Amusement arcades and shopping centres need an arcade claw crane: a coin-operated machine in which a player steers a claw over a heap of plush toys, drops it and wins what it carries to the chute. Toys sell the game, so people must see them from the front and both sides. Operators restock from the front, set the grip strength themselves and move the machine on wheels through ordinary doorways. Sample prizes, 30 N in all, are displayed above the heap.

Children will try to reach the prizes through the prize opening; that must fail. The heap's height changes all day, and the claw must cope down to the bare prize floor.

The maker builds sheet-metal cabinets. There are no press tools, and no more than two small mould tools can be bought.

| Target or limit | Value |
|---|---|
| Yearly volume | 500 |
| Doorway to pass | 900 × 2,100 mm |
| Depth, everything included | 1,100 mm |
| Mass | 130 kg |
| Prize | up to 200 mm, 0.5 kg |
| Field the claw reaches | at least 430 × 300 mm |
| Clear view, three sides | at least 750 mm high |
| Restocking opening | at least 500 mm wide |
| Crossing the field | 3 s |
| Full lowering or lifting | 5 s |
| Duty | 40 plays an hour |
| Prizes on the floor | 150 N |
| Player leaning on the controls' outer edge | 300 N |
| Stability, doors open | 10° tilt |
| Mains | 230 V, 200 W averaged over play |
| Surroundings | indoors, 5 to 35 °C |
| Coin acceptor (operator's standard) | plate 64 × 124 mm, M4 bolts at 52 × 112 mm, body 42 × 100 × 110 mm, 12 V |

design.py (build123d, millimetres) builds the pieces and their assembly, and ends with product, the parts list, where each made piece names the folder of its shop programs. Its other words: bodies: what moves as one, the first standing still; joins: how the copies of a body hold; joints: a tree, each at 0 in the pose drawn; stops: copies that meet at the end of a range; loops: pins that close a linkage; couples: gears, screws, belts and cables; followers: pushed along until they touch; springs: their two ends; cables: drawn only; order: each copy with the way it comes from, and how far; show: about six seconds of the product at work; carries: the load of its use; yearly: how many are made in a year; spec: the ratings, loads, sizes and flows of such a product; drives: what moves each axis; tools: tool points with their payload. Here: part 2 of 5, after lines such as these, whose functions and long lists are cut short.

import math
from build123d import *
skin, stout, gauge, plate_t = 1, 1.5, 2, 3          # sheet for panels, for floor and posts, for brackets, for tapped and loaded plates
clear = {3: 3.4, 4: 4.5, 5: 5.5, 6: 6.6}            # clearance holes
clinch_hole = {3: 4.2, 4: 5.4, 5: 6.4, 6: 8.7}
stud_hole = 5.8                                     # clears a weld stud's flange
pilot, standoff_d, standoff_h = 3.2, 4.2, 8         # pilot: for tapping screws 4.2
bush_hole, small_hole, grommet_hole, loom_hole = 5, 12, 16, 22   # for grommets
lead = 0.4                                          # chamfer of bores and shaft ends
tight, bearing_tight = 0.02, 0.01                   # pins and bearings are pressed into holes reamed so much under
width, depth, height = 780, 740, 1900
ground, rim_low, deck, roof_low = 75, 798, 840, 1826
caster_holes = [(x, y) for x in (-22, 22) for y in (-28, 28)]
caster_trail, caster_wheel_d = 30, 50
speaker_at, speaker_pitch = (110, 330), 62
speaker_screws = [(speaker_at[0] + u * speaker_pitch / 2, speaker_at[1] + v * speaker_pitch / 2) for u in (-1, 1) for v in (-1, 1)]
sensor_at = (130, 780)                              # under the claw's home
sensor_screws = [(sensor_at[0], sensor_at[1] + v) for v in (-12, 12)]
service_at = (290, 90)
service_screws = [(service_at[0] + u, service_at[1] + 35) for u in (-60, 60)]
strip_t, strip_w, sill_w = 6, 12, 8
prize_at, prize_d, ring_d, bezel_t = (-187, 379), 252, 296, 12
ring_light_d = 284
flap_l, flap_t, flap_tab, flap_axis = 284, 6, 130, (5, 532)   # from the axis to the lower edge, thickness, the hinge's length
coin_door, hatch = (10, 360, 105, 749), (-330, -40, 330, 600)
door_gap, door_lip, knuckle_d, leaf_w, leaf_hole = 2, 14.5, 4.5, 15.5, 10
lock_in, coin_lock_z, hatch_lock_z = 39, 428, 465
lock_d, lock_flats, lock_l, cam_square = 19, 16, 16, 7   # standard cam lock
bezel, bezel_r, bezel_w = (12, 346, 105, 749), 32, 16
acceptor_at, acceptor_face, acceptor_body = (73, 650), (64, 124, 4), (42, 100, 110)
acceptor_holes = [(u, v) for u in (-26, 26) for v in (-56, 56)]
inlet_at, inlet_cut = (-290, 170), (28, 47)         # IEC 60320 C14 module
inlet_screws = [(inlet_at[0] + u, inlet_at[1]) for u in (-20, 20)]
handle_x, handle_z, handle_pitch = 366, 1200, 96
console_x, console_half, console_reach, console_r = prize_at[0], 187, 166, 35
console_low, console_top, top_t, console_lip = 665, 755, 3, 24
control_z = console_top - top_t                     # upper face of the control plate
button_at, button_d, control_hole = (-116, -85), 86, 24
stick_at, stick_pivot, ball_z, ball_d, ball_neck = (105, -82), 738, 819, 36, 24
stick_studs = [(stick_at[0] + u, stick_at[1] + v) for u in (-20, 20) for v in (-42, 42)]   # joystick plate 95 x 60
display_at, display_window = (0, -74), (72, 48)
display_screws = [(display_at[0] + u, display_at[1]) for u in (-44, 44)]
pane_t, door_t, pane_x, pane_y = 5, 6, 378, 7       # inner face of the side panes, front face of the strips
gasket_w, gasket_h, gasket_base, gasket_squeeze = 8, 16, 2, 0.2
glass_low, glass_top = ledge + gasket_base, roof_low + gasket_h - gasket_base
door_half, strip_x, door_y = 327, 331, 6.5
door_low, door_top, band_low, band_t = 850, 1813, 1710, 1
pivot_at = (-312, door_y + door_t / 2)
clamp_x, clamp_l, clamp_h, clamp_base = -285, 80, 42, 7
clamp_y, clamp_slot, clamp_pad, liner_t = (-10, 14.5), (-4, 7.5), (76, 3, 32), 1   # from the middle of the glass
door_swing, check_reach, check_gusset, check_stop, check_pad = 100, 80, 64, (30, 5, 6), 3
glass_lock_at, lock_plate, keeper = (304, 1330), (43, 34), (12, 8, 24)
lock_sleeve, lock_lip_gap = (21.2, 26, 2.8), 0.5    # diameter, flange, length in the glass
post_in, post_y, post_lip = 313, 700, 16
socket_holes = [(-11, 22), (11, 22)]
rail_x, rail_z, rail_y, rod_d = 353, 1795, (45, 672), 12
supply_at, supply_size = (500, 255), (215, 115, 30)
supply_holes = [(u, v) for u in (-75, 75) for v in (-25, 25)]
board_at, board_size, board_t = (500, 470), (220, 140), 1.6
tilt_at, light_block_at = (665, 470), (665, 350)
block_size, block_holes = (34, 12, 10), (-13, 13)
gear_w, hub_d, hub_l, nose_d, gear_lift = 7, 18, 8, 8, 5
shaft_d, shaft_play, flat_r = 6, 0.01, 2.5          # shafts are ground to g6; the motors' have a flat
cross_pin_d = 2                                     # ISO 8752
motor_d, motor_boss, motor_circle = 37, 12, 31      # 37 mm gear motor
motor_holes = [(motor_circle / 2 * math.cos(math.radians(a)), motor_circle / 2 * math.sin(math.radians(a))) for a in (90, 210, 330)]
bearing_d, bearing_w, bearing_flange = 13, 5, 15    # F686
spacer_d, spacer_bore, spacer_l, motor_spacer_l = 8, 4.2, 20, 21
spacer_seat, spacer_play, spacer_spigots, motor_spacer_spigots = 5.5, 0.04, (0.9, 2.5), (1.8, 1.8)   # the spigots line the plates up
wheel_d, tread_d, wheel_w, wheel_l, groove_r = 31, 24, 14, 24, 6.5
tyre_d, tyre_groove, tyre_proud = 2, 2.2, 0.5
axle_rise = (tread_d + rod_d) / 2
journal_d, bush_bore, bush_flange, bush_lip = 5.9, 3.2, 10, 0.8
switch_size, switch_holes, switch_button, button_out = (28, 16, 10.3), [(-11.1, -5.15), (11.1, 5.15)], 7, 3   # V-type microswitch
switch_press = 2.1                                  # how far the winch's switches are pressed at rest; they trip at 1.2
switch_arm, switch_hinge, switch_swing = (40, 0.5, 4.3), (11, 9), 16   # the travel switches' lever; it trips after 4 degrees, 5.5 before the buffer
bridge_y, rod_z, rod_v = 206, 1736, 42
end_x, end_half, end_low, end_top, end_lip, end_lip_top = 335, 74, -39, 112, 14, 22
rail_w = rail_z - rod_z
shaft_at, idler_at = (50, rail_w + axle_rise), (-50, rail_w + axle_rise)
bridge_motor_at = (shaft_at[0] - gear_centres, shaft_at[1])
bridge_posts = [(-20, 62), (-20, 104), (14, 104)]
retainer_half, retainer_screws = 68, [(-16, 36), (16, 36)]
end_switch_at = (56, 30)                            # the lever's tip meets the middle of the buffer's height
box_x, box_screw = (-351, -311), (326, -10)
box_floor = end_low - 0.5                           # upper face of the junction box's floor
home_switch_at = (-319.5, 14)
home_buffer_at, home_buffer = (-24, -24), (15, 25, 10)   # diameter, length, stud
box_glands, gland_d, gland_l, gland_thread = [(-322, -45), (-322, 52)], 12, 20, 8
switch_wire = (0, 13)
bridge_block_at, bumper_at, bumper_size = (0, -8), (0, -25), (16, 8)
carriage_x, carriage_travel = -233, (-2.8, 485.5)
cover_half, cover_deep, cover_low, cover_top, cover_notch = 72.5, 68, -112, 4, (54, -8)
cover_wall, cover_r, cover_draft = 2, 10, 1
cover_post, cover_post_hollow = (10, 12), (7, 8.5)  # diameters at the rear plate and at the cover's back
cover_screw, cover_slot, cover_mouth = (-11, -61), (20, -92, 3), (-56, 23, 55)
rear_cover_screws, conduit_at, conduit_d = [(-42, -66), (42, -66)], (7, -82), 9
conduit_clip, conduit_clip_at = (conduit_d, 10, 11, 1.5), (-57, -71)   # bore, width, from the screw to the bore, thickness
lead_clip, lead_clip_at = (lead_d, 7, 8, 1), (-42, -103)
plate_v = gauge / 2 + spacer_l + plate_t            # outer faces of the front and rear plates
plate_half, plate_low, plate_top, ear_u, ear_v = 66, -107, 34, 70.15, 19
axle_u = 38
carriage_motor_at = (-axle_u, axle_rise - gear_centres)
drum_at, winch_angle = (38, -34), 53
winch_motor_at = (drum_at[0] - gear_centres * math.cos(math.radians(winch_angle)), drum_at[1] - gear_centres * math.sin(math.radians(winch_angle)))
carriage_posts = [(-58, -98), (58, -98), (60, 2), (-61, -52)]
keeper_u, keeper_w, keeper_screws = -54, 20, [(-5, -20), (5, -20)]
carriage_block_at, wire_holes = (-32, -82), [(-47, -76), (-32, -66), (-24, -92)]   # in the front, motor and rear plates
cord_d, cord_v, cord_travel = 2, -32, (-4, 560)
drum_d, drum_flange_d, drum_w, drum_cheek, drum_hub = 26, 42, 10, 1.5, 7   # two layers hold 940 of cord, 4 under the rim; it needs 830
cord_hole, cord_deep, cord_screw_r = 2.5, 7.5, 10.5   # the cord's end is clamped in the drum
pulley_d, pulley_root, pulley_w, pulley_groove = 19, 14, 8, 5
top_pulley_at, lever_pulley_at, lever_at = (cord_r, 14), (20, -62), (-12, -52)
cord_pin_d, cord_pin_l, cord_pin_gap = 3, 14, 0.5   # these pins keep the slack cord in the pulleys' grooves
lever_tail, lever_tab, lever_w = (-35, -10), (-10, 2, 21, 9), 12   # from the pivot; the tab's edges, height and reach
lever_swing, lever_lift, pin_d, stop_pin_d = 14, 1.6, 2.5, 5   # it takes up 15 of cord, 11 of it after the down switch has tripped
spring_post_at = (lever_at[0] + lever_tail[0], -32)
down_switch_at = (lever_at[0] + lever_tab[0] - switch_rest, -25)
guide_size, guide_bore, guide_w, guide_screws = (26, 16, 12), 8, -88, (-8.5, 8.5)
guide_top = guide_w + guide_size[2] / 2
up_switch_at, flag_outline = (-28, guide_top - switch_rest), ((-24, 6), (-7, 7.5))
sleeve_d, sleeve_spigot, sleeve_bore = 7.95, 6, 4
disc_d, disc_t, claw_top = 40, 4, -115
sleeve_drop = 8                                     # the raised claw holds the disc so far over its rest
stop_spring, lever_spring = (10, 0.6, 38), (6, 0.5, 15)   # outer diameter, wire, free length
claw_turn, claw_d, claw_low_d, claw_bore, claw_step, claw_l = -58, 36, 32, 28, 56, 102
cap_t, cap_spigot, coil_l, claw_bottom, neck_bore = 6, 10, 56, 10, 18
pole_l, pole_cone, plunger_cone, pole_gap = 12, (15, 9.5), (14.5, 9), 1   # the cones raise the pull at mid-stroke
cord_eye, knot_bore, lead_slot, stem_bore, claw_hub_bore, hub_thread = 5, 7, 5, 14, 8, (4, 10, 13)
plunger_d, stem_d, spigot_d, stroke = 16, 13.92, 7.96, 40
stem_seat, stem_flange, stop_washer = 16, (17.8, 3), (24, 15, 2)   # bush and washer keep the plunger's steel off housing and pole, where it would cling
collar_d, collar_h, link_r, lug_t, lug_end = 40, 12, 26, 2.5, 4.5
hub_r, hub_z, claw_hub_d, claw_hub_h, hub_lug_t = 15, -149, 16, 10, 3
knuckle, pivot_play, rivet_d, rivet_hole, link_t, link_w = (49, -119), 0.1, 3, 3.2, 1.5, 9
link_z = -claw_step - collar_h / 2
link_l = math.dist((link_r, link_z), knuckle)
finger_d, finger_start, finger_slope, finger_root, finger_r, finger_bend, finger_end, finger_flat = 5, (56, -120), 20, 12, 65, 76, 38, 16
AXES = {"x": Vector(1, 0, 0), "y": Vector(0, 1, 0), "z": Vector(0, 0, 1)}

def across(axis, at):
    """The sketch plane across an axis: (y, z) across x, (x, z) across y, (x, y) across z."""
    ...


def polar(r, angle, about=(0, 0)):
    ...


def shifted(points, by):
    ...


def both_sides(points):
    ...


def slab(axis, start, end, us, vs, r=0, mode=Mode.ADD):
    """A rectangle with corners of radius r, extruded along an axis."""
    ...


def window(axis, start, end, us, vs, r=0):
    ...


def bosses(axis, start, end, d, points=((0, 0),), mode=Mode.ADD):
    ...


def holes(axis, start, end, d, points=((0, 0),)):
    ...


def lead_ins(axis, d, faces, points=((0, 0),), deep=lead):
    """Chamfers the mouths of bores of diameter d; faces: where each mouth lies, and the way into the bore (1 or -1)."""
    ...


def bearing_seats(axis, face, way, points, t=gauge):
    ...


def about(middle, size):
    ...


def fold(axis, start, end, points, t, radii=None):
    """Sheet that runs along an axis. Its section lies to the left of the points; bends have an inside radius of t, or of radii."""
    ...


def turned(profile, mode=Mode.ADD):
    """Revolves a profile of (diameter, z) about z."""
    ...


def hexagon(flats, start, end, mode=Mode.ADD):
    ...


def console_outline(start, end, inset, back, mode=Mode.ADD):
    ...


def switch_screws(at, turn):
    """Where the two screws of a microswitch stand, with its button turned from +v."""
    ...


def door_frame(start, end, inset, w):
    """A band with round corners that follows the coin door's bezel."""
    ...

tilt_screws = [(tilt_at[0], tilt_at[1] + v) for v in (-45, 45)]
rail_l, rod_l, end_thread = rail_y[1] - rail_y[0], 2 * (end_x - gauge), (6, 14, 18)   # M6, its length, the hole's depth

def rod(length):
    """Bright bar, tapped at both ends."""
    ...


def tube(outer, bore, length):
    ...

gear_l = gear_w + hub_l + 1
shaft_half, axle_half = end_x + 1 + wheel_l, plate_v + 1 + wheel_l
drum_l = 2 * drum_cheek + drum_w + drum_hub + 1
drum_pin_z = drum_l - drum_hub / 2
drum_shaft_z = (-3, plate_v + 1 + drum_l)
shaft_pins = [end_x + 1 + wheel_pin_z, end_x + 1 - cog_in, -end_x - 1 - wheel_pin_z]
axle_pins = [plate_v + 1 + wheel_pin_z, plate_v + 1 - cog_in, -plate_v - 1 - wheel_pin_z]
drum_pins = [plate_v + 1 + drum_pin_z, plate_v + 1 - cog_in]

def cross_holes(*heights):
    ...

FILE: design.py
def make_tyre():
    with BuildPart() as tyre:
        Torus((tread_d - tyre_d) / 2, tyre_d / 2)
    return tyre.part


def shaft(start, end, pins):
    """Ground bar with a hole for each cross pin."""
    with BuildPart() as bar:
        bosses("z", start, end, shaft_d - shaft_play)
        chamfer(bar.edges().filter_by(GeomType.CIRCLE), lead)
        cross_holes(*pins)
    return bar.part


def make_drive_shaft():
    return shaft(-shaft_half, shaft_half, shaft_pins)


def make_axle():
    return shaft(-axle_half, axle_half, axle_pins)


def make_drum_shaft():
    return shaft(*drum_shaft_z, drum_pins)


def spacer_profile(length, spigots):
    d, low, top = spacer_seat - spacer_play, -spigots[0], length + spigots[1]
    return [(spacer_bore, low), (d - 0.4, low), (d, low + 0.2), (d, 0), (spacer_d, 0), (spacer_d, length), (d, length), (d, top - 0.2), (d - 0.4, top), (spacer_bore, top)]


def make_spacer():
    with BuildPart() as spacer:
        turned(spacer_profile(spacer_l, spacer_spigots))
    return spacer.part


def make_motor_spacer():
    with BuildPart() as spacer:
        turned(spacer_profile(motor_spacer_l, motor_spacer_spigots))
    return spacer.part


idler_journal, pulley_journal, lever_journal = wheel_l + 1.2, pulley_w + 0.6, lever_lift + gauge + 0.2
pulley_foot = lever_lift + gauge


def bush_profile(journal):
    return [(bush_bore, 0), (journal_d - 0.6, 0), (journal_d, 0.3), (journal_d, journal), (bush_flange, journal), (bush_flange, journal + bush_lip), (bush_bore, journal + bush_lip)]


def bush(journal):
    """A flanged journal that a screw clamps to a plate."""
    with BuildPart() as sleeve:
        turned(bush_profile(journal))
    return sleeve.part


def make_idler_bush():
    return bush(idler_journal)


def make_pulley_bush():
    return bush(pulley_journal)


def make_lever_bush():
    return bush(lever_journal)


def make_pulley_foot():
    return tube(bush_flange, bush_bore, pulley_foot)


# ---------------------------------------------------------------- Bridge

end_switch_screws = both_sides(switch_screws(end_switch_at, -90))
home_switch_screws = switch_screws(home_switch_at, -90)
bridge_block_screws = [(bridge_block_at[0] + u, bridge_block_at[1]) for u in block_holes]


def end_plate(side):
    inner, outer, body = side * (end_x - gauge), side * end_x, end_half - 2 * gauge - 1
    lip = side * (end_x - end_lip)
    slab("x", inner, outer, (-body, body), (end_low + 6, end_top), 6)
    fold("z", end_low + stout, end_lip_top, [(lip, -end_half), (outer, -end_half), (outer, end_half), (lip, end_half)][::side], gauge)
    holes("x", inner, outer, clear[6], both_sides([(rod_v, 0)]))
    bearing_seats("x", outer, -side, [shaft_at])
    holes("x", inner, outer, bush_bore, [idler_at])
    holes("x", inner, outer, clear[4], retainer_screws)


def make_right_end_plate():
    with BuildPart() as plate:
        end_plate(1)
    return plate.part


def make_left_end_plate():
    with BuildPart() as plate:
        end_plate(-1)
        holes("x", -end_x, gauge - end_x, spacer_seat, bridge_posts)
        holes("x", -end_x, gauge - end_x, clear[4], [home_buffer_at])
        holes("x", -end_x, gauge - end_x, clear[3], end_switch_screws + bridge_block_screws)
        holes("x", -end_x, gauge - end_x, small_hole, [switch_wire])
        holes("y", -end_half, end_half, clinch_hole[3], [(-box_screw[0], box_screw[1])])
    return plate.part


def make_bridge_rod():
    return rod(rod_l)


def make_bridge_motor_plate():
    with BuildPart() as plate:
        slab("x", 0, gauge, (-28, 28), (54, end_top), 6)
        holes("x", 0, gauge, motor_boss + 0.2, [bridge_motor_at])
        holes("x", 0, gauge, clear[3], shifted(motor_holes, bridge_motor_at))
        holes("x", 0, gauge, spacer_seat, bridge_posts)
    return plate.part


def make_retainer():
    """Hooks under a rail; the ends of its lip meet the buffers. It is unscrewed from the door's side, and the gantry lifts out through the roof."""
    top = rail_w - rod_d / 2 - 1
    with BuildPart() as hook:
        fold("y", -30, 30, [(26, top), (0, top), (0, 26)], gauge)
        slab("z", top - gauge, top, (14, 26), (-retainer_half, retainer_half))
        holes("x", 0, gauge, clinch_hole[4], retainer_screws)
    return hook.part


def make_junction_box():
    low, side = box_floor - stout, end_half + stout
    with BuildPart() as box:
        fold("x", box_x[0] + 2 * stout, box_x[1], [(-side, end_lip_top), (-side, low), (side, low), (side, end_lip_top)], stout)
        fold("y", 2 * stout - side, side - 2 * stout, [(box_x[0], end_lip_top), (box_x[0], low), (box_x[1], low)], stout)
        holes("y", -side, side, clear[3], [(-box_screw[0], box_screw[1])])
        holes("z", low, box_floor, gland_d + 0.2, box_glands)
        holes("z", low, box_floor, clear[3], home_switch_screws)
    return box.part


# ---------------------------------------------------------------- Carriage

axle_at = both_sides([(axle_u, axle_rise)])
down_switch_screws, up_switch_screws = switch_screws(down_switch_at, -90), switch_screws(up_switch_at, 0)
guide_holes = [(u, guide_w) for u in guide_screws]
carriage_block_screws = [(carriage_block_at[0] + u, carriage_block_at[1]) for u in block_holes]
lever_arm = (lever_pulley_at[0] - lever_at[0], lever_pulley_at[1] - lever_at[1])
lever_slope = math.degrees(math.atan2(lever_arm[1], lever_arm[0]))
lever_stops = [polar((lever_w + stop_pin_d) / 2, lever_slope + 90, polar(22, lever_slope, lever_at)),
               polar(lever_tab[1] + stop_pin_d / 2, -lever_swing, polar(13, 90 - lever_swing, lever_at))]
cord_pin_r = (pulley_d + cord_pin_d) / 2 + cord_pin_gap
top_cord_pin, lever_cord_pin = polar(cord_pin_r, 90, top_pulley_at), polar(cord_pin_r, -70, lever_arm)
nut_window = polar(math.hypot(*lever_arm), lever_slope - lever_swing / 2, lever_at)   # the nut of the lever's pulley swings in it
lever_spring_low = lever_at[1] + lever_tail[1] + pin_d / 2
lever_spring_l = spring_post_at[1] - pin_d / 2 - lever_spring_low
stop_spring_l = guide_w - guide_size[2] / 2 - claw_top - disc_t


def carriage_plate(t, top):
    slab("y", 0, t, (-plate_half, plate_half), (plate_low, top), 6)
    holes("y", 0, t, spacer_seat, carriage_posts)


def make_front_plate():
    with BuildPart() as plate:
        carriage_plate(plate_t, plate_top)
        bearing_seats("y", 0, 1, [*axle_at, drum_at], plate_t)
        holes("y", 0, plate_t, 3, [top_pulley_at, lever_at, lead_clip_at, *guide_holes, *down_switch_screws, *up_switch_screws, *shifted(keeper_screws, (keeper_u, 0))])
        holes("y", 0, plate_t, pin_d - tight, [spring_post_at])
        holes("y", 0, plate_t, stop_pin_d - tight, lever_stops)
        holes("y", 0, plate_t, cord_pin_d - tight, [top_cord_pin])
        holes("y", 0, plate_t, 16, [nut_window])
        holes("y", 0, plate_t, small_hole, wire_holes[:1])
    return plate.part


def make_motor_plate():
    ears = about(cover_screw[1], 16)
    with BuildPart() as plate:
        carriage_plate(gauge, 10)
        fold("z", *ears, [(ear_u, gauge - ear_v), (ear_u, gauge), (-ear_u, gauge), (-ear_u, gauge - ear_v)], gauge)
        holes("y", 0, gauge, spacer_seat, carriage_posts)
        bearing_seats("y", gauge, -1, [drum_at])
        holes("y", 0, gauge, motor_boss + 0.2, [carriage_motor_at, winch_motor_at])
        holes("y", 0, gauge, clear[3], shifted(motor_holes, carriage_motor_at) + shifted(motor_holes, winch_motor_at))
        holes("y", 0, gauge, clear[3], [*carriage_block_screws, conduit_clip_at])
        holes("y", 0, gauge, small_hole, wire_holes[1:2])
        holes("x", -ear_u, ear_u, clinch_hole[4], [(cover_screw[0] + gauge / 2, cover_screw[1])])
    return plate.part


def make_rear_plate():
    with BuildPart() as plate:
        carriage_plate(plate_t, plate_top)
        bearing_seats("y", plate_t, -1, axle_at, plate_t)
        holes("y", 0, plate_t, motor_d + 2, [carriage_motor_at, winch_motor_at])
        holes("y", 0, plate_t, 3, shifted(keeper_screws, (-keeper_u, 0)) + rear_cover_screws)
        holes("y", 0, plate_t, small_hole, wire_holes[2:])
    return plate.part


def make_rod_keeper():
    top = -rod_d / 2 - 1
    with BuildPart() as hook:
        fold("x", *about(0, keeper_w), [(0, -25), (0, top), (-24, top)], gauge)
        holes("y", -gauge, 0, clear[3], keeper_screws)
    return hook.part


drum_cord_z = 1 + drum_cheek + drum_w / 2
drum_profile = [(shaft_d, 0), (nose_d, 0), (nose_d, 1), (drum_flange_d, 1), (drum_flange_d, drum_cord_z - drum_w / 2), (drum_d, drum_cord_z - drum_w / 2),
                (drum_d, drum_cord_z + drum_w / 2), (drum_flange_d, drum_cord_z + drum_w / 2), (drum_flange_d, drum_l - drum_hub), (hub_d, drum_l - drum_hub),
                (hub_d, drum_l), (shaft_d, drum_l)]


def make_drum():
    with BuildPart() as drum:
        turned(drum_profile)
        lead_ins("z", shaft_d, [(0, 1), (drum_l, -1)])
        cross_holes(drum_pin_z)
        holes("x", -drum_d, cord_deep - drum_d / 2, cord_hole, [(0, drum_cord_z)])
        holes("z", drum_cord_z, drum_l, 2, [(-cord_screw_r, 0)])
        holes("z", drum_cord_z - 3, drum_cord_z, 1.6, [(-cord_screw_r, 0)])
    return drum.part


def make_pulley():
    with BuildPart() as pulley:
        turned([(shaft_d, 0), (pulley_d, 0), (pulley_d, pulley_w), (shaft_d, pulley_w)])
        lead_ins("z", shaft_d, [(0, 1), (pulley_w, -1)])
        with BuildSketch(Plane.XZ):
            with Locations((pulley_root / 2 + 5, pulley_w / 2)):
                SlotOverall(10, pulley_groove)
        revolve(axis=Axis.Z, mode=Mode.SUBTRACT)
    return pulley.part


def make_slack_lever():
    """The taut cord holds it up, with its tab on the down switch; when the claw lands, it falls and lets the switch go."""
    left, right, top, reach = lever_tab
    with BuildPart() as lever:
        with BuildSketch(Plane.XZ):
            for start, end, w in (((0, 0), lever_tail, lever_w), ((0, 0), lever_arm, lever_w), (lever_arm, lever_cord_pin, 8)):
                SlotCenterPoint((Vector(start) + Vector(end)) / 2, end, w)
        extrude(amount=gauge)
        fold("x", left, right, [(0, -3), (0, top), (-gauge - reach, top)], gauge)
        holes("y", -gauge, 0, shaft_d)
        holes("y", -gauge, 0, bush_bore, [lever_arm])
        holes("y", -gauge, 0, pin_d - tight, [lever_tail])
        holes("y", -gauge, 0, cord_pin_d - tight, [lever_cord_pin])
    return lever.part


def make_guide_block():
    with BuildPart() as block:
        slab("z", *about(0, guide_size[2]), about(0, guide_size[0]), (-guide_size[1], 0))
        holes("z", *about(0, guide_size[2]), guide_bore, [(0, cord_v + plate_v)])
        lead_ins("z", guide_bore, [(-guide_size[2] / 2, 1)], [(0, cord_v + plate_v)])
        holes("y", -guide_size[1], 0, clear[3], [(u, 0) for u in guide_screws])
    return block.part


flag_z = guide_top + sleeve_drop - claw_top
sleeve_l = flag_z + plate_t
sleeve_profile = [(sleeve_bore, 0), (sleeve_spigot - 0.6, 0), (sleeve_spigot + 0.04, 0.4), (sleeve_spigot + 0.04, disc_t), (sleeve_d, disc_t),
                  (sleeve_d, flag_z), (sleeve_spigot + 0.04, flag_z), (sleeve_spigot + 0.04, sleeve_l - 0.4), (sleeve_spigot - 0.6, sleeve_l), (sleeve_bore, sleeve_l)]
disc_profile = [(sleeve_spigot, 0), (disc_d - 1, 0), (disc_d, 0.5), (disc_d, disc_t - 0.5), (disc_d - 1, disc_t), (sleeve_spigot, disc_t)]


def make_guide_tube():
    with BuildPart() as sleeve:
        turned(sleeve_profile)
        lead_ins("z", sleeve_bore, [(0, 1), (sleeve_l, -1)])
    return sleeve.part


def make_stop_disc():
    with BuildPart() as disc:
        turned(disc_profile)
    return disc.part


def make_stop_flag():
    """It rests on the guide block and the up switch. The rising claw lifts it off the switch 11 before the disc would meet the front plate; the winch runs on 5."""
    with BuildPart() as flag:
        slab("z", 0, plate_t, *flag_outline, 1)
        holes("z", 0, plate_t, sleeve_spigot)
    return flag.part


def make_stop_spring():
    return tube(stop_spring[0], stop_spring[0] - 2 * stop_spring[1], stop_spring_l)


def make_lever_spring():
    # It pulls with 3.7 N, and still with 1.1 N when the lever has fallen.
    return tube(lever_spring[0], lever_spring[0] - 2 * lever_spring[1], lever_spring_l)


def cover_body(inset, way):
    """A carriage cover's outside, or with inset its inside; it rises from the seam along way, and is open at the top."""
    with BuildPart() as body:
        with BuildSketch(Plane.XZ):
            with Locations((0, cover_low + inset)):
                RectangleRounded(2 * (cover_half - inset), 160, cover_r - inset, align=(Align.CENTER, Align.MIN))
        extrude(amount=cover_deep - inset, dir=(0, way, 0), taper=cover_draft)
        fillet(body.faces().sort_by(Axis.Y)[min(-way, 0)].edges(), cover_r - inset - 2)
    return body.part


def cover_openings(way):
    """What both covers leave free: the top, the rods' way and the vent."""
    notch_v, notch_w = cover_notch
    with BuildPart() as free:
        with BuildSketch(across("x", -2 * cover_half)) as notch:
            Polygon(*[(way * v, w) for v, w in ((0, notch_w), (notch_v, notch_w), (notch_v + 2, cover_top), (80, cover_top), (80, 60), (0, 60))][::way], align=None)
            fillet(notch.vertices().sort_by_distance((way * notch_v, notch_w))[0], 2)
        extrude(amount=4 * cover_half, dir=AXES["x"])
        long, w, wide = cover_slot
        with BuildSketch(across("x", cover_half - 5)) as slot:
            with Locations((0, w)):
                Trapezoid(wide, long, 90 - cover_draft, rotation=-90 * way, align=(Align.CENTER, Align.MIN))
            fillet(slot.vertices().sort_by_distance((way * long, w))[:2], 1)
        extrude(amount=10)
    return free.part


def make_front_cover(drilled=True):
    with BuildPart() as cover:
        add(cover_body(0, -1))
        add(cover_body(cover_wall, -1), mode=Mode.SUBTRACT)
        add(cover_openings(-1), mode=Mode.SUBTRACT)
        left, right, deep = cover_mouth
        with BuildSketch(across("z", cover_low - 1)) as mouth:
            with Locations(((left + right) / 2, 0)):
                Trapezoid(right - left, deep, 90 - cover_draft, rotation=180, align=(Align.CENTER, Align.MIN))
            fillet(mouth.vertices().group_by(Axis.Y)[0], 12)
        extrude(amount=6, mode=Mode.SUBTRACT)
        if drilled:
            holes("x", -cover_half, cover_half, clear[4], [cover_screw])
    return cover.part


def make_rear_cover():
    """The floors of its two hollow posts are screwed to the rear plate."""
    post_l, upright = cover_deep - cover_wall - plate_v, (Align.CENTER, Align.CENTER, Align.MIN)
    with BuildPart() as cover:
        add(cover_body(0, 1))
        add(cover_body(cover_wall, 1), mode=Mode.SUBTRACT)
        add(cover_openings(1), mode=Mode.SUBTRACT)
        window("x", -cover_half - 1, 5 - cover_half, (-10, conduit_at[0] + 5.5), about(conduit_at[1], 11), 5)
        posts = [Location((u, 0, w), (-90, 0, 0)) for u, w in rear_cover_screws]
        with Locations(*posts):
            with Locations((0, 0, plate_v)):
                Cone(cover_post[0] / 2, cover_post[1] / 2, post_l, align=upright)
        fillet(cover.edges().filter_by(GeomType.CIRCLE).filter_by(lambda e: abs(e.radius - cover_post[1] / 2) < 0.01 and e.is_closed), cover_wall / 2)
        with Locations(*posts):
            with Locations((0, 0, plate_v + cover_wall)):
                Cone(cover_post_hollow[0] / 2, cover_post_hollow[1] / 2, post_l, align=upright, mode=Mode.SUBTRACT)
        holes("y", plate_v, plate_v + cover_wall, clear[3], rear_cover_screws)
    return cover.part


# ---------------------------------------------------------------- Claw

coil_z = (-cap_t - cap_spigot - coil_l, -cap_t - cap_spigot)
cap_screw_z, lead_z = -cap_t - cap_spigot / 2, coil_z[1] - 4
claw_floor, pole_z = claw_bottom - claw_l, coil_z[1] - pole_l
housing_profile = [(claw_bore, -cap_t), (claw_d, -cap_t), (claw_d, -claw_step), (claw_low_d - 0.04, -claw_step), (claw_low_d - 0.04, 1 - claw_l), (claw_low_d - 2, -claw_l),
                   (stem_seat, -claw_l), (stem_seat, claw_floor), (neck_bore, claw_floor), (neck_bore, coil_z[0]), (claw_bore, coil_z[0])]
cap_profile = [(cord_eye, 0), (claw_d - 2, 0), (claw_d, -1), (claw_d, -cap_t), (claw_bore - 0.06, -cap_t), (claw_bore - 0.06, coil_z[1] + 0.5), (claw_bore - 1, coil_z[1]),
               (plunger_d, coil_z[1]), (plunger_d, pole_z), (pole_cone[0], pole_z), (pole_cone[1], coil_z[1]), (knot_bore, coil_z[1]), (knot_bore, -cap_t), (cord_eye, -cap_t)]
hub_top, hub_low = hub_z + claw_hub_h / 2, hub_z - claw_hub_h / 2
plunger_top, plunger_seat = coil_z[1] - pole_gap - stroke, claw_floor + stem_flange[1]
plunger_profile = [(0, plunger_top), (plunger_cone[1], plunger_top), (plunger_cone[0], plunger_top - pole_l), (plunger_d, plunger_top - pole_l), (plunger_d, plunger_seat),
                   (stem_d, plunger_seat), (stem_d, hub_top), (spigot_d, hub_top), (spigot_d, hub_low + 0.6), (spigot_d - 0.8, hub_low + 0.2), (0, hub_low + 0.2)]
stem_bush_profile = [(stem_bore, 0.5 - claw_bottom), (stem_seat - 0.6, 0.5 - claw_bottom), (stem_seat + 0.04, 1 - claw_bottom), (stem_seat + 0.04, 0),
                     (stem_flange[0], 0), stem_flange, (stem_bore, stem_flange[1])]
cord_bush_profile = [(cord_hole, 0), (cord_eye - 0.6, 0), (cord_eye + 0.05, 0.4), (cord_eye + 0.05, cap_t), (knot_bore - 0.5, cap_t), (knot_bore - 0.5, cap_t + 1.5), (cord_hole, cap_t + 1.5)]
hub_lug = (lug_t / 2 + pivot_play, lug_t / 2 + pivot_play + hub_lug_t)
prong_angles = (0, 120, 240)


def make_claw_housing():
    """The coil's nose and lead slide down its open slot."""
    with BuildPart() as housing:
        turned(housing_profile)
        lead_ins("z", claw_bore, [(-cap_t, -1)])
        holes("x", -claw_d, claw_d, clear[3], [(0, cap_screw_z)])
        window("y", 0, claw_d, about(0, lead_slot), (lead_z, 0))
        holes("y", 0, claw_d, lead_slot, [(0, lead_z)])
    return housing.part


def make_claw_cap():
    """The cord's knot lies in its hollow; its pole draws the plunger."""
    with BuildPart() as cap:
        turned(cap_profile)
        holes("x", -claw_d, claw_d, 3, [(0, cap_screw_z)])
    return cap.part


def make_cord_bush():
    """The knot draws its flange against the cap."""
    with BuildPart() as sleeve:
        turned(cord_bush_profile)
        lead_ins("z", cord_hole, [(0, 1)])
    return sleeve.part


def make_stem_bush():
    """The plunger's stem runs in it, 1 from the housing's steel all round; the open plunger rests on its flange."""
    with BuildPart() as bush:
        turned(stem_bush_profile)
        lead_ins("z", stem_bore, [(stem_flange[1], -1)])
    return bush.part


def make_plunger():
    with BuildPart() as plunger:
        turned(plunger_profile)
        d, thread, deep = hub_thread
        foot = plunger_profile[-1][1]
        holes("z", foot, foot + thread, d)
        holes("z", foot, foot + deep, d - 0.7)
    return plunger.part


def spider(d, bore, h, pivot, lug):
    """A ring with three lugs, each with a rivet's hole."""
    with BuildPart() as ring:
        with BuildSketch(across("z", -h / 2)) as outline:
            Circle(d / 2)
            with PolarLocations(0, 3), Locations((0, sum(lug) / 2)):
                Rectangle(pivot + lug_end, lug[1] - lug[0], align=(Align.MIN, Align.CENTER))
            fillet([v for v in outline.vertices() if abs(math.hypot(v.X, v.Y) - d / 2) < 0.01 and len(outline.edges().filter_by(GeomType.LINE).filter_by(lambda e: e.distance_to(v) < 0.01))], 2)
            Circle(bore / 2, mode=Mode.SUBTRACT)
        extrude(amount=h)
        with PolarLocations(0, 3), Locations(Location((pivot, sum(lug) / 2, 0), (90, 0, 0))):
            Cylinder(rivet_hole / 2, lug[1] - lug[0] + 1, mode=Mode.SUBTRACT)
    return ring.part


def make_link_collar():
    with BuildPart() as collar:
        add(spider(collar_d, claw_low_d, collar_h, link_r, about(0, lug_t)))
        holes("x", -collar_d, 0, 3)
    return collar.part


def make_claw_hub():
    return spider(claw_hub_d, claw_hub_bore, claw_hub_h, hub_r, hub_lug)


horn = [polar(finger_d / 2, -finger_slope - 90, polar(s, -finger_slope, finger_start)) for s in (0, finger_root)]


def make_prong_arm():
    """Measured from the claw's axis; the finger is welded along its horn."""
    with BuildPart() as arm:
        with BuildSketch(across("y", -lug_t / 2)):
            SlotCenterPoint(((hub_r + knuckle[0]) / 2, (hub_z + knuckle[1]) / 2), knuckle, 2 * lug_end)
            Polygon(polar(5, -90, knuckle), polar(5, -finger_slope - 90, horn[1]), horn[1], horn[0], knuckle, polar(5, 220, knuckle), align=None)
            with Locations((hub_r, hub_z), knuckle):
                Circle(rivet_hole / 2, mode=Mode.SUBTRACT)
        extrude(amount=-lug_t)
    return arm.part


def make_prong_finger():
    flat_t, flat_w, blend = 0.4 * finger_d, 1.96 * finger_d, 1.2 * finger_d
    with BuildPart() as finger:
        with BuildLine(Plane.XZ) as path:
            root = PolarLine(finger_start, finger_root, -finger_slope)
            bow = JernArc(root @ 1, root % 1, finger_r, -finger_bend)
            PolarLine(bow @ 1, finger_end - finger_flat - blend, -finger_slope - finger_bend)
        line = path.wire()
        with BuildSketch(Plane(line @ 0, z_dir=line % 0)):
            Circle(finger_d / 2)
        sweep(path=line)
        tip = Plane(line @ 1, x_dir=(0, 1, 0), z_dir=line % 1)
        with BuildSketch(tip):
            Circle(finger_d / 2)
        with BuildSketch(tip.offset(blend)):
            SlotOverall(flat_w, flat_t)
        loft()
        with BuildSketch(tip.offset(blend)):
            SlotOverall(flat_w, flat_t)
        extrude(amount=finger_flat)
    return finger.part


def make_link():
    with BuildPart() as link:
        with BuildSketch():
            SlotCenterPoint((link_l / 2, 0), (0, 0), link_w)
            with Locations((0, 0), (link_l, 0)):
                Circle(rivet_hole / 2, mode=Mode.SUBTRACT)
        extrude(amount=link_t)
    return link.part


# ---------------------------------------------------------------- Standard parts

PAN_HEADS = {2.9: (5.5, 2.4), 3: (5.6, 2.4), 4: (8, 3.1), 4.2: (8, 3.5), 5: (9.5, 3.7)}
BUTTON_HEADS = {3: (5.7, 1.65, 2), 4: (7.6, 2.2, 2.5), 5: (9.5, 2.75, 3), 6: (10.5, 3.3, 4)}
NUTS = {3: (5.5, 2.4), 4: (7, 3.2), gland_d: (17, 3), lock_d: (22, 3), control_hole: (32, 8)}
CLINCH_NUTS = {3: (6.3, 1.5), 4: (7.9, 2), 5: (8.7, 2), 6: (11, 4)}


def make_pan_screw(d, length, point=0):
    """ISO 7045; with a point, a tapping screw."""
    head, h = PAN_HEADS[d]
    with BuildPart() as screw:
        turned([(0, -length), (0.2 * d if point else 0.78 * d, -length), (d, (point or 0.12 * d) - length), (d, 0), (head, 0), (head, 0.45 * h), (0.6 * head, h), (0, h)])
        for size in ((0.5 * head, 0.12 * head), (0.12 * head, 0.5 * head)):
            window("z", h / 2, h, about(0, size[0]), about(0, size[1]))
    return screw.part


def make_tapping_screw(d, length):
    return make_pan_screw(d, length, 0.8 * d)


def make_security_screw(d, length):
    """A tapping screw with a pin in its socket."""
    head, h = PAN_HEADS[d]
    with BuildPart() as screw:
        turned([(0, -length), (0.2 * d, -length), (d, 0.8 * d - length), (d, 0), (head, 0), (head, 0.45 * h), (0.6 * head, h), (0, h)])
        hexagon(3, h / 2, h, Mode.SUBTRACT)
        bosses("z", h / 2, h, 1.2)
    return screw.part


def make_button_screw(d, length):
    head, h, key = BUTTON_HEADS[d]
    with BuildPart() as screw:
        turned([(0, -length), (0.78 * d, -length), (d, 0.12 * d - length), (d, 0), (head, 0), (head, 0.15 * h), (0.85 * head, 0.5 * h), (0.5 * head, h), (0, h)])
        hexagon(key, 0.4 * h, h, Mode.SUBTRACT)
    return screw.part


def make_cap_screw(d, length):
    with BuildPart() as screw:
        turned([(0, -length), (0.78 * d, -length), (d, 0.12 * d - length), (d, 0), (1.75 * d, 0), (1.75 * d, 0.9 * d), (1.57 * d, d), (0, d)])
        hexagon(0.75 * d, 0.45 * d, d, Mode.SUBTRACT)
    return screw.part


def make_set_screw(d, length):
    with BuildPart() as screw:
        turned([(0, -length), (0.76 * d, -length), (d, 0.12 * d - length), (d, 0), (0, 0)])
        hexagon(d / 2, -0.39 * length, 0, Mode.SUBTRACT)
    return screw.part


def make_nut(d):
    with BuildPart() as nut:
        hexagon(NUTS[d][0], 0, NUTS[d][1])
        holes("z", 0, NUTS[d][1], d)
    return nut.part


def make_nylon_nut(d):
    flats, h = NUTS[d]
    with BuildPart() as nut:
        hexagon(flats, 0, h)
        turned([(0, h), (0.94 * flats, h), (0.8 * flats, d + 1), (0, d + 1)])
        holes("z", 0, d + 1, d)
    return nut.part


def make_clinch_nut(d):
    body, h = CLINCH_NUTS[d]
    with BuildPart() as nut:
        turned([(d, -0.9), (clinch_hole[d], -0.9), (clinch_hole[d], 0), (body, 0), (body, h), (d, h)])
    return nut.part

def make_pin(d, length):
    """A dowel pin or a flush stud."""
    with BuildPart() as pin:
        turned([(0, 0), (d, 0), (d, length - 0.3), (d - 0.6, length), (0, length)])
    return pin.part


def make_spring_pin():
    with BuildPart() as pin:
        turned([(0, 0), (pin_d - 0.6, 0), (pin_d, 0.3), (pin_d, 12), (4.6, 12), (3.4, 13.1), (0, 13.6)])
    return pin.part


def make_weld_stud():
    with BuildPart() as stud:
        turned([(0, 0), (5.5, 0), (5.5, 0.8), (4, 0.8), (4, 7.6), (3.2, 8), (0, 8)])
    return stud.part


rivet_grip = lug_t + 2 * (pivot_play + link_t)


def make_rivet():
    with BuildPart() as rivet:
        bosses("z", -rivet_grip, 0, rivet_d)
        for z, way in ((0, 1), (-rivet_grip, -1)):
            turned([(0, z), (5.2, z), (4.2, z + way), (1.6, z + 1.7 * way), (0, z + 1.8 * way)][::way])
    return rivet.part


def make_cross_pin():
    return tube(cross_pin_d + 0.04, cross_pin_d - 0.8, hub_d)


def make_p_clip(d, w, reach, t):
    """Its foot lies on z = 0, with the screw's hole at the origin; the cable runs along x."""
    with BuildPart() as clip:
        slab("z", 0, t, about(0, w), (-reach, w / 2))
        bosses("x", *about(0, w), d + 2 * t, [(-reach, d / 2 + t)])
        slab("z", 0, d / 2 + t, about(0, w), (-reach, d / 2 + t / 2 - reach))
        holes("x", *about(0, w), d, [(-reach, d / 2 + t)])
        holes("z", 0, t, bush_bore)
    return clip.part


def make_conduit_gland():
    """Its shoulder lies on z = 0; the conduit is clamped in its barrel, and the cores go on through its thread."""
    with BuildPart() as gland:
        hexagon(NUTS[gland_d][0], 0, 4)
        turned([(0, -gland_thread), (gland_d, -gland_thread), (gland_d, 0), (15, 0), (15, gland_l - 2), (12, gland_l), (0, gland_l)])
        holes("z", 4, gland_l, conduit_d)
        holes("z", -gland_thread, 4, conduit_d - 1)
    return gland.part


def make_home_buffer():
    d, length, stud = home_buffer
    with BuildPart() as buffer:
        bosses("z", 0, length, d)
        bosses("z", -stud, 0, 4)
    return buffer.part


def make_bearing_outer():
    with BuildPart() as ring:
        turned([(8.6, -bearing_w), (bearing_d, -bearing_w), (bearing_d, -1), (bearing_flange, -1), (bearing_flange, 0), (8.6, 0)])
    return ring.part


def make_bearing_inner():
    with BuildPart() as ring:
        bosses("z", -bearing_w, 0, 8.5)
        holes("z", -bearing_w, 0, shaft_d)
    return ring.part


def make_grommet(hole, t, lip=1.5):
    with BuildPart() as grommet:
        turned([(0.75 * hole, 1.5), (1.2 * hole, 1.5), (1.2 * hole, 0), (hole, 0), (hole, -t - lip), (0.75 * hole, -t - lip)])
    return grommet.part


# ---------------------------------------------------------------- Bought units

def make_gear_motor():
    with BuildPart() as motor:
        turned([(0, -51), (10, -51), (10, -48), (31, -48), (33, -47), (33, -22), (motor_d, -22), (motor_d, 0), (motor_boss, 0), (motor_boss, 4.5), (0, 4.5)])
        holes("z", -10, 4.5, shaft_d + 0.06)
        holes("z", -6, 0, 3, motor_holes)
        for x in (-12, 12):
            slab("z", -52, -48, about(x, 0.6), about(0, 3))
    return motor.part


def make_motor_shaft():
    with BuildPart() as output:
        bosses("z", -10, gear_lift + gear_l, shaft_d)
        window("x", flat_r, shaft_d, about(0, 2 * shaft_d), (gear_lift, gear_lift + gear_l))
    return output.part


def switch_case():
    """It lies on z = 0, and is pressed from +y; its tags look toward -x."""
    w, h, t = switch_size
    slab("z", 0, t, about(0, w), about(0, h), 2.5)
    holes("z", 0, t, 3.1, switch_holes)
    for y in (0, 4):
        slab("x", -w / 2 - 5, -w / 2, about(y, 0.6), about(t / 2, 4.8))


def make_switch():
    _, h, t = switch_size
    with BuildPart() as switch:
        switch_case()
        window("y", h / 2 - 6, h / 2, about(switch_button, 3.1), about(t / 2, 4.1))
    return switch.part


def make_lever_switch():
    (u, v), middle = switch_hinge, switch_size[2] / 2
    with BuildPart() as switch:
        switch_case()
        for side in (-1, 1):
            slab("z", *about(middle + side * (switch_arm[2] / 2 + 1.1), 2), about(u, 3), (v - 2, v + 1))
        holes("z", 0, 2 * middle, 1.1, [switch_hinge])
    return switch.part


def make_switch_arm():
    """Measured from its hinge, pressed flat."""
    length, t, w = switch_arm
    with BuildPart() as arm:
        slab("z", *about(0, w), (-length, 0), about(0, t))
        bosses("z", *about(0, w + 4), 1)
    return arm.part


def make_switch_button():
    with BuildPart() as button:
        slab("y", switch_size[1] / 2 - 3, switch_size[1] / 2 + button_out, about(switch_button, 3), about(switch_size[2] / 2, 4))
    return button.part


def make_terminal_block():
    w, h, t = block_size
    with BuildPart() as block:
        slab("z", 0, 4, about(0, w), about(0, h), 2)
        slab("z", 0, t, about(0, w - 15), about(0, h))
        holes("z", 0, t, 3.2, [(u, 0) for u in block_holes])
    return block.part


def make_coil():
    """The nose that is moulded on its bobbin grips the lead, and fills the housing's slot."""
    nose = lead_slot - 0.2
    with BuildPart() as coil:
        low, top, d, bore = *coil_z, claw_bore - 0.2, plunger_d + 0.3
        turned([(bore, low), (d, low), (d, low + 2), (d - 1, low + 2), (d - 1, top - 2), (d, top - 2), (d, top), (bore, top)])
        bosses("y", d / 2 - 2, claw_d / 2 + 3, nose, [(0, lead_z)])
        slab("y", d / 2 - 2, claw_d / 2 - 0.2, about(0, nose), (lead_z, top))
        slab("y", claw_bore / 2 + 0.1, claw_d / 2 - 0.2, about(0, nose), (top, -cap_t - 0.1))
    return coil.part


def make_caster_plate():
    with BuildPart() as plate:
        slab("z", ground - 3, ground, about(0, 62), about(0, 72), 5)
        bosses("z", ground - 9, ground - 3, 42)
        holes("z", ground - 3, ground, clear[6], caster_holes)
    return plate.part


def make_caster_fork():
    axle = (caster_trail, caster_wheel_d / 2)
    with BuildPart() as fork:
        bosses("z", ground - 14, ground - 9, 42)
        with BuildSketch(across("y", -18)):
            Polygon((-18, ground - 14), polar(8, 225, axle), polar(8, 315, axle), polar(8, 20, axle), (24, ground - 14), align=None)
        extrude(amount=-36)
        window("y", -15, 15, (-30, 60), (0, ground - 16))
        bosses("y", -21, 21, 8, [axle])
        slab("z", ground - 18, ground - 16, (18, 62), (-18, 18), 3)
    return fork.part


def make_caster_wheel():
    d = caster_wheel_d
    with BuildPart() as wheel:
        turned([(8.1, -14.5), (16, -14.5), (16, -11), (d - 16, -11), (d - 14, -14), (d - 5, -14), (d, -10), (d, 10), (d - 5, 14), (d - 14, 14), (d - 16, 11), (16, 11), (16, 14.5), (8.1, 14.5)])
    return wheel.part


def make_hinge_leaf(length, screws, side, offset=0, d=knuckle_d, hole=leaf_hole, hole_d=stud_hole, pin=0):
    """One leaf of a piano hinge along z; side 1 is the fixed one, and holds the pin. offset: its plane from the axis."""
    with BuildPart() as leaf:
        slab("y", offset - 0.5, offset + 0.5, (side * (d / 2 + 0.2), side * (hole + leaf_w - leaf_hole)), about(0, length))
        for k in range(side < 0, 7, 2):
            start, end = length * (k / 7 - 0.5) + 0.1, length * ((k + 1) / 7 - 0.5) - 0.1
            bosses("z", start, end, d)
            slab("y", offset - 0.5, offset + 0.5, (0, side * d), (start, end))
        holes("y", offset - 1, offset + 1, hole_d, [(side * hole, z) for z in screws])
        if pin and side > 0:
            bosses("z", *about(0, length - 0.2), pin)
        elif pin:
            holes("z", *about(0, length), pin + 0.1)
    return leaf.part


def make_lock_body():
    """Its head stands on z = 0, the barrel goes down through the door."""
    with BuildPart() as body:
        bosses("z", -lock_l, 0, lock_d)
        for side in (-1, 1):
            window("z", -lock_l, 0, (side * lock_flats / 2, side * lock_d), about(0, lock_d))
        turned([(0, 0), (23, 0), (23, 1.5), (19, 4), (0, 4)])
        holes("z", -lock_l, 4, 12.1)
    return body.part


cam_z = -lock_l - 0.2


def make_lock_plug():
    with BuildPart() as plug:
        bosses("z", cam_z, 4, 12)
        slab("z", cam_z - plate_t + 0.1, cam_z, about(0, cam_square), about(0, cam_square))
        holes("z", cam_z - plate_t, cam_z + 8, 4)
        window("z", -4, 4, about(0, 1.6), about(0, 8))
    return plug.part


def make_coin_acceptor():
    w, h, t = acceptor_face
    with BuildPart() as acceptor:
        slab("y", -t, 0, about(0, w), about(0, h), 4)
        slab("y", -t - 5, -t, about(0, 42), about(0, 104), 4)
        slab("y", 0, acceptor_body[2], about(0, acceptor_body[0]), about(0, acceptor_body[1]))
        holes("y", -t, 0, clear[4], acceptor_holes)
        window("y", -t - 5, 20, about(-6, 3), (16, 46))
        bosses("y", -t - 11, -t, 13, [(-6, -2)])
        bosses("y", -t - 7, -t, 6, [(13, 6)])
        window("y", -t - 5, 12, (-14, 2), (-47, -17), 3)
        window("z", -acceptor_body[1] / 2, -30, about(-6, 4), (50, 84))
    return acceptor.part


def make_joystick_base():
    """Measured from the underside of the control plate."""
    pivot = stick_pivot - control_z + gauge
    with BuildPart() as base:
        slab("z", -1.6, 0, about(0, 60), about(0, 95), 4)
        slab("z", -34, -1.6, about(0, 60), about(0, 64), 3)
        holes("z", -1.6, 0, clear[4], shifted(stick_studs, (-stick_at[0], -stick_at[1])))
        turned([(0, pivot), (10, pivot), (16, 0), (0, 0)], Mode.SUBTRACT)
        with Locations((0, 0, pivot)):
            Sphere(8.05, mode=Mode.SUBTRACT)
    return base.part


def make_joystick_lever():
    seat = ball_z - stick_pivot - ball_neck
    with BuildPart() as lever:
        Sphere(8)
        bosses("z", 0, seat, 9)
        bosses("z", seat, seat + 10, 6)
    return lever.part


def make_joystick_ball():
    with BuildPart() as ball:
        Sphere(ball_d / 2)
        turned([(0, -ball_neck), (ball_neck - 2, -ball_neck), (ball_neck, 1 - ball_neck), (ball_neck, 0), (0, 0)])
        holes("z", -ball_neck, 13 - ball_neck, 6)
    return ball.part


def make_button_body():
    with BuildPart() as body:
        turned([(0, -32), (control_hole, -32), (control_hole, 0), (button_d, 0), (button_d, 11), (button_d - 4, 14), (76.4, 14), (76.4, 4), (0, 4)])
        slab("z", -58, -32, about(0, 20), about(0, 10))
    return body.part


def make_button_cap():
    with BuildPart() as cap:
        bosses("z", 7, 16, 76)
        with BuildSketch(across("z", 16)):
            RegularPolygon(37.5, 12)
        with BuildSketch(across("z", 35)):
            RegularPolygon(14, 12)
        loft()
    return cap.part


def make_display():
    """It hangs on its standoffs' ends, at z = 0."""
    with BuildPart() as display:
        slab("z", -board_t, 0, about(0, 98), about(0, 52), 2)
        slab("z", 0, standoff_h + top_t, about(0, display_window[0] - 1), about(0, display_window[1] - 1), 2)
        slab("z", -board_t - 7, -board_t, about(0, 14), about(18, 6))
        holes("z", -board_t, 0, 3.2, shifted(display_screws, (-display_at[0], -display_at[1])))
    return display.part


def make_power_supply():
    w, h, t = supply_size
    with BuildPart() as supply:
        slab("z", 0, t, about(0, w), about(0, h), 1)
        window("z", 22, t, (w / 2 - 16, w / 2), about(0, h - 6))
        holes("z", 0, 6, 4, supply_holes)
        with BuildSketch(across("z", t)):
            with Locations((-10, 0)), GridLocations(10, 0, 15, 1):
                SlotOverall(76, 4, rotation=90)
        extrude(amount=-1, mode=Mode.SUBTRACT)
    return supply.part


def make_mains_inlet():
    with BuildPart() as inlet:
        slab("y", -3, 0, about(0, 50), about(0, 58), 4)
        slab("y", 0, 26, about(0, inlet_cut[0] - 0.6), about(0, inlet_cut[1] - 0.6), 1)
        window("y", -3, 13, about(0, 23), about(-12, 16), 3)
        slab("y", -6, -3, about(0, 20), about(16, 11), 1)
        window("y", -3, -2, about(0, 22), about(3, 7))
        holes("y", -3, 0, clear[4], [(u - inlet_at[0], 0) for u, _ in inlet_screws])
    return inlet.part


def make_mains_plug():
    with BuildPart() as plug:
        slab("y", -5, 13, about(0, 23.04), about(0, 16.04), 3)
        slab("y", -32, -5, about(0, 26), about(0, 19), 4)
        bosses("y", -48, -32, 11)
    return plug.part


def make_speaker():
    with BuildPart() as speaker:
        slab("z", 0, 2, about(0, 78), about(0, 78), 8)
        turned([(0, 2), (72, 2), (42, 20), (52, 20), (52, 32), (0, 32)])
        turned([(0, 0), (66, 0), (20, 14), (0, 14)], Mode.SUBTRACT)
        holes("z", 0, 2, clear[4], shifted(speaker_screws, (-speaker_at[0], -speaker_at[1])))
    return speaker.part


def make_service_panel():
    with BuildPart() as panel:
        slab("z", 0, 80, about(0, 150), about(0, 50), 2)
        slab("z", 0, 2, about(0, 150), (20, 45), 2)
        holes("z", 0, 2, clear[4], shifted(service_screws, (-service_at[0], -service_at[1])))
        slab("y", -31, -25, (-68, -20), (24, 72), 2)
        bosses("y", -40, -25, 16, [(x, 22) for x in (0, 27, 54)])
        for x in (8, 48):
            slab("y", -28, -25, about(x, 32), (48, 66), 1)
    return panel.part


def make_tilt_switch():
    with BuildPart() as tilt:
        slab("z", 0, 2, about(0, 24), about(0, 106), 3)
        slab("z", 2, 24, about(0, 12), (32, 36))
        slab("z", 2, 26, about(0, 24), (-34, -32))
        bosses("y", -32, 32, 2, [(0, 15)])
        bosses("y", -32, -18, 14, [(0, 15)])
        holes("z", 0, 2, clear[4], [(0, v - tilt_at[1]) for _, v in tilt_screws])
    return tilt.part


def make_prize_sensor():
    with BuildPart() as sensor:
        slab("z", 0, 20, about(0, 14), about(0, 34), 2)
        bosses("z", 20, 22, 10)
        holes("z", 0, 7, 3, [(0, v - sensor_at[1]) for _, v in sensor_screws])
    return sensor.part


def make_block(size, r=0):
    """A plain unit that stands on z = 0."""
    with BuildPart() as block:
        slab("z", 0, size[2], about(0, size[0]), about(0, size[1]), r)
    return block.part


def make_gantry_socket():
    with BuildPart() as socket:
        slab("y", -16, 0, about(0, 34), (0, 16), 1)
        slab("y", -2, 0, about(0, 34), (8, 28), 1)
        window("z", 0, 8, about(0, 28), (-13, -3))
        holes("y", -2, 0, bush_bore, socket_holes)
    return socket.part


def make_gantry_plug():
    with BuildPart() as plug:
        slab("y", -15.5, -0.5, about(0, 34), (-16, 0), 1)
        slab("z", 0, 8, about(0, 28.04), about(-8, 10.04))
        slab("y", -18, -15.5, about(0, 8), (-12, -2))
        bosses("z", -30, -16, conduit_d + 4, [(0, -8)])
        holes("z", -30, -16, conduit_d, [(0, -8)])
    return plug.part


def make_handle():
    with BuildPart() as handle:
        with BuildLine(Plane.YZ) as path:
            FilletPolyline((0, -handle_pitch / 2), (35, -handle_pitch / 2), (35, handle_pitch / 2), (0, handle_pitch / 2), radius=14)
        with BuildSketch(Plane.XZ):
            with Locations((0, -handle_pitch / 2)):
                Circle(5)
        sweep(path=path.wire())
        holes("y", 0, 12, 5, [(0, v * handle_pitch / 2) for v in (-1, 1)])
    return handle.part


def make_light_line(length, w):
    with BuildPart() as line:
        slab("y", -strip_t, 0, about(0, length), about(0, w))
        fillet(line.edges().filter_by(Axis.X).group_by(Axis.Y)[0], 3)
    return line.part


def make_ring_light():
    with BuildPart() as ring:
        bosses("y", -strip_t, 0, ring_light_d)
        holes("y", -strip_t, 0, ring_light_d - 2 * strip_w)
        fillet(ring.faces().sort_by(Axis.Y)[0].edges(), 3)
    return ring.part


def make_door_light():
    with BuildPart() as loop:
        door_frame(-strip_t, 0, (bezel_w - strip_w) / 2, strip_w)
        fillet(loop.faces().sort_by(Axis.Y)[0].edges(), 3)
    return loop.part


def make_console_light():
    with BuildPart() as light:
        console_outline(0, strip_w, -strip_t, 0.3)
        console_outline(0, strip_w, 0, 0, Mode.SUBTRACT)
    return light.part


def make_side_pane():
    with BuildPart() as pane:
        slab("x", *about(0, pane_t), (pane_y, post_y - gasket_base), (glass_low, glass_top))
    return pane.part


def make_front_strip():
    with BuildPart() as strip:
        slab("y", 0, pane_t, about(0, pane_x - strip_x), (glass_low, glass_top))
    return strip.part


def make_glass_door():
    with BuildPart() as door:
        slab("y", 0, door_t, (-door_half, door_half), (door_low, door_top))
        holes("y", 0, door_t, lock_sleeve[0] + 0.2, [glass_lock_at])
    return door.part


# ---------------------------------------------------------------- Places

FACING = {"+x": (0, 1, 0), "-x": (0, -1, 0), "+y": (-1, 0, 0), "-y": (1, 0, 0), "+z": (1, 0, 0), "-z": (1, 0, 0)}


def seat(way, level, point=(0, 0)):
    """A place on a plane across an axis, with its z along way."""
    return Plane(across(way[1], level).from_local_coords(point), FACING[way], AXES[way[1]] * int(way[0] + "1")).location


def seats(way, level, points):
    return [seat(way, level, p) for p in points]


def spot(place, x=0, y=0, z=0):
    return [round(v, 3) for v in (place * Pos(x, y, z)).position]


FLIP, TURN_ROUND, OVER = Rot(180, 0, 0), Rot(0, 0, 180), Rot(0, 180, 0)
HERE, REAR, CONSOLE = Location(), Pos(0, depth, 0) * TURN_ROUND, Pos(console_x, 0, 0)
BRIDGE, CARRIAGE = Pos(0, bridge_y, rod_z), Pos(carriage_x, bridge_y, rod_z)
CLAW = CARRIAGE * Pos(0, cord_v, claw_top) * Rot(0, 0, claw_turn)
LEVER = CARRIAGE * Pos(lever_at[0], -plate_v - lever_lift, lever_at[1])
FLAP = Pos(prize_at[0], *flap_axis)
FLAP_HINGE = FLAP * Plane((0, 0, 0), (0, 0, 1), (1, 0, 0)).location
doors = [(HERE, coin_door, coin_lock_z), (REAR, hatch, hatch_lock_z)]
door_hinges = [frame * Pos(door[1], skin + 0.5, (door[2] + door[3]) / 2) for frame, door, _ in doors]
locks = [*(frame * seat("-y", 0, (door[0] + lock_in, z)) for frame, door, z in doors), seat("-y", door_y - liner_t - stout, glass_lock_at) * TURN_ROUND]
lock_grips = [skin, skin, stout + door_t + 2 * liner_t]
check_z = door_top + liner_t + clamp_base
clamps = [Pos(clamp_x, pivot_at[1], door_low - liner_t - clamp_base), Pos(clamp_x, pivot_at[1], check_z) * OVER]
CHECK = Pos(pivot_at[0] + check_gusset + 6 + check_stop[0] / 2, pivot_at[1] - check_pad, roof_low - check_stop[2] / 2)
pane_mid = pane_x + pane_t / 2
prongs = [CLAW * Rot(0, 0, a) for a in prong_angles]
link_angle = math.degrees(math.atan2(knuckle[1] - link_z, knuckle[0] - link_r))

bridge_motor_x = -end_x + 2 * gauge + motor_spacer_l
motors = [BRIDGE * seat("-x", bridge_motor_x, bridge_motor_at), *(CARRIAGE * seat("-y", gauge / 2, p) for p in (carriage_motor_at, winch_motor_at))]
rotors = [motor * Rot(0, 0, turn) for motor, turn in zip(motors, (0, -90, winch_angle + 180))]
SHAFT, DRUM = BRIDGE * seat("-x", 0, shaft_at) * TURN_ROUND, CARRIAGE * seat("-y", 0, drum_at) * Rot(0, 0, winch_angle)
axles = [CARRIAGE * seat("-y", 0, p) * Rot(0, 0, 90) for p in axle_at]
hubs = [line * turn * Pos(0, 0, z + 1) for line, z in ((SHAFT, end_x), (axles[0], plate_v), (axles[1], plate_v)) for turn in (HERE, FLIP)]
bearings = [*hubs, DRUM * Pos(0, 0, plate_v + 1), DRUM * FLIP * Pos(0, 0, gauge / 2 + 1)]
cogs = [bearings[k] * Pos(0, 0, -bearing_w - gear_l) for k in (0, 2, 6)]
idlers = [BRIDGE * seat("-x", -end_x, idler_at), BRIDGE * seat("+x", end_x, idler_at)]
pulleys = [CARRIAGE * seat("-y", -plate_v - pulley_foot, p) for p in (top_pulley_at, lever_pulley_at)]
switch_t = switch_size[2]
switches = [*(p * Rot(0, 0, -90) for p in (BRIDGE * seat("-x", -end_x, (-end_switch_at[0], end_switch_at[1])), BRIDGE * seat("+x", -end_x - switch_t, end_switch_at),
                                           BRIDGE * seat("+z", box_floor, home_switch_at), CARRIAGE * seat("-y", -plate_v, down_switch_at))), CARRIAGE * seat("-y", -plate_v, up_switch_at)]
switch_heads = [p * (Pos(*hole) * FLIP if k == 1 else Pos(*hole, switch_t)) for k, p in enumerate(switches) for hole in switch_holes]
home_face = carriage_x - cover_half + (home_switch_at[1] - switch_hinge[0] + switch_arm[0]) * math.tan(math.radians(cover_draft))
home_reach = home_face - home_switch_at[0] - switch_hinge[1] - switch_arm[1] / 2
arm_angles = (switch_swing, switch_swing, math.floor(10 * math.degrees(math.asin(home_reach / switch_arm[0]))) / 10)   # the carriage holds the home switch in
switch_arms = [p * Pos(*switch_hinge, switch_t / 2) * Rot(0, 0, -angle) for p, angle in zip(switches, arm_angles)]
buttons_in = (switch_press, 0)
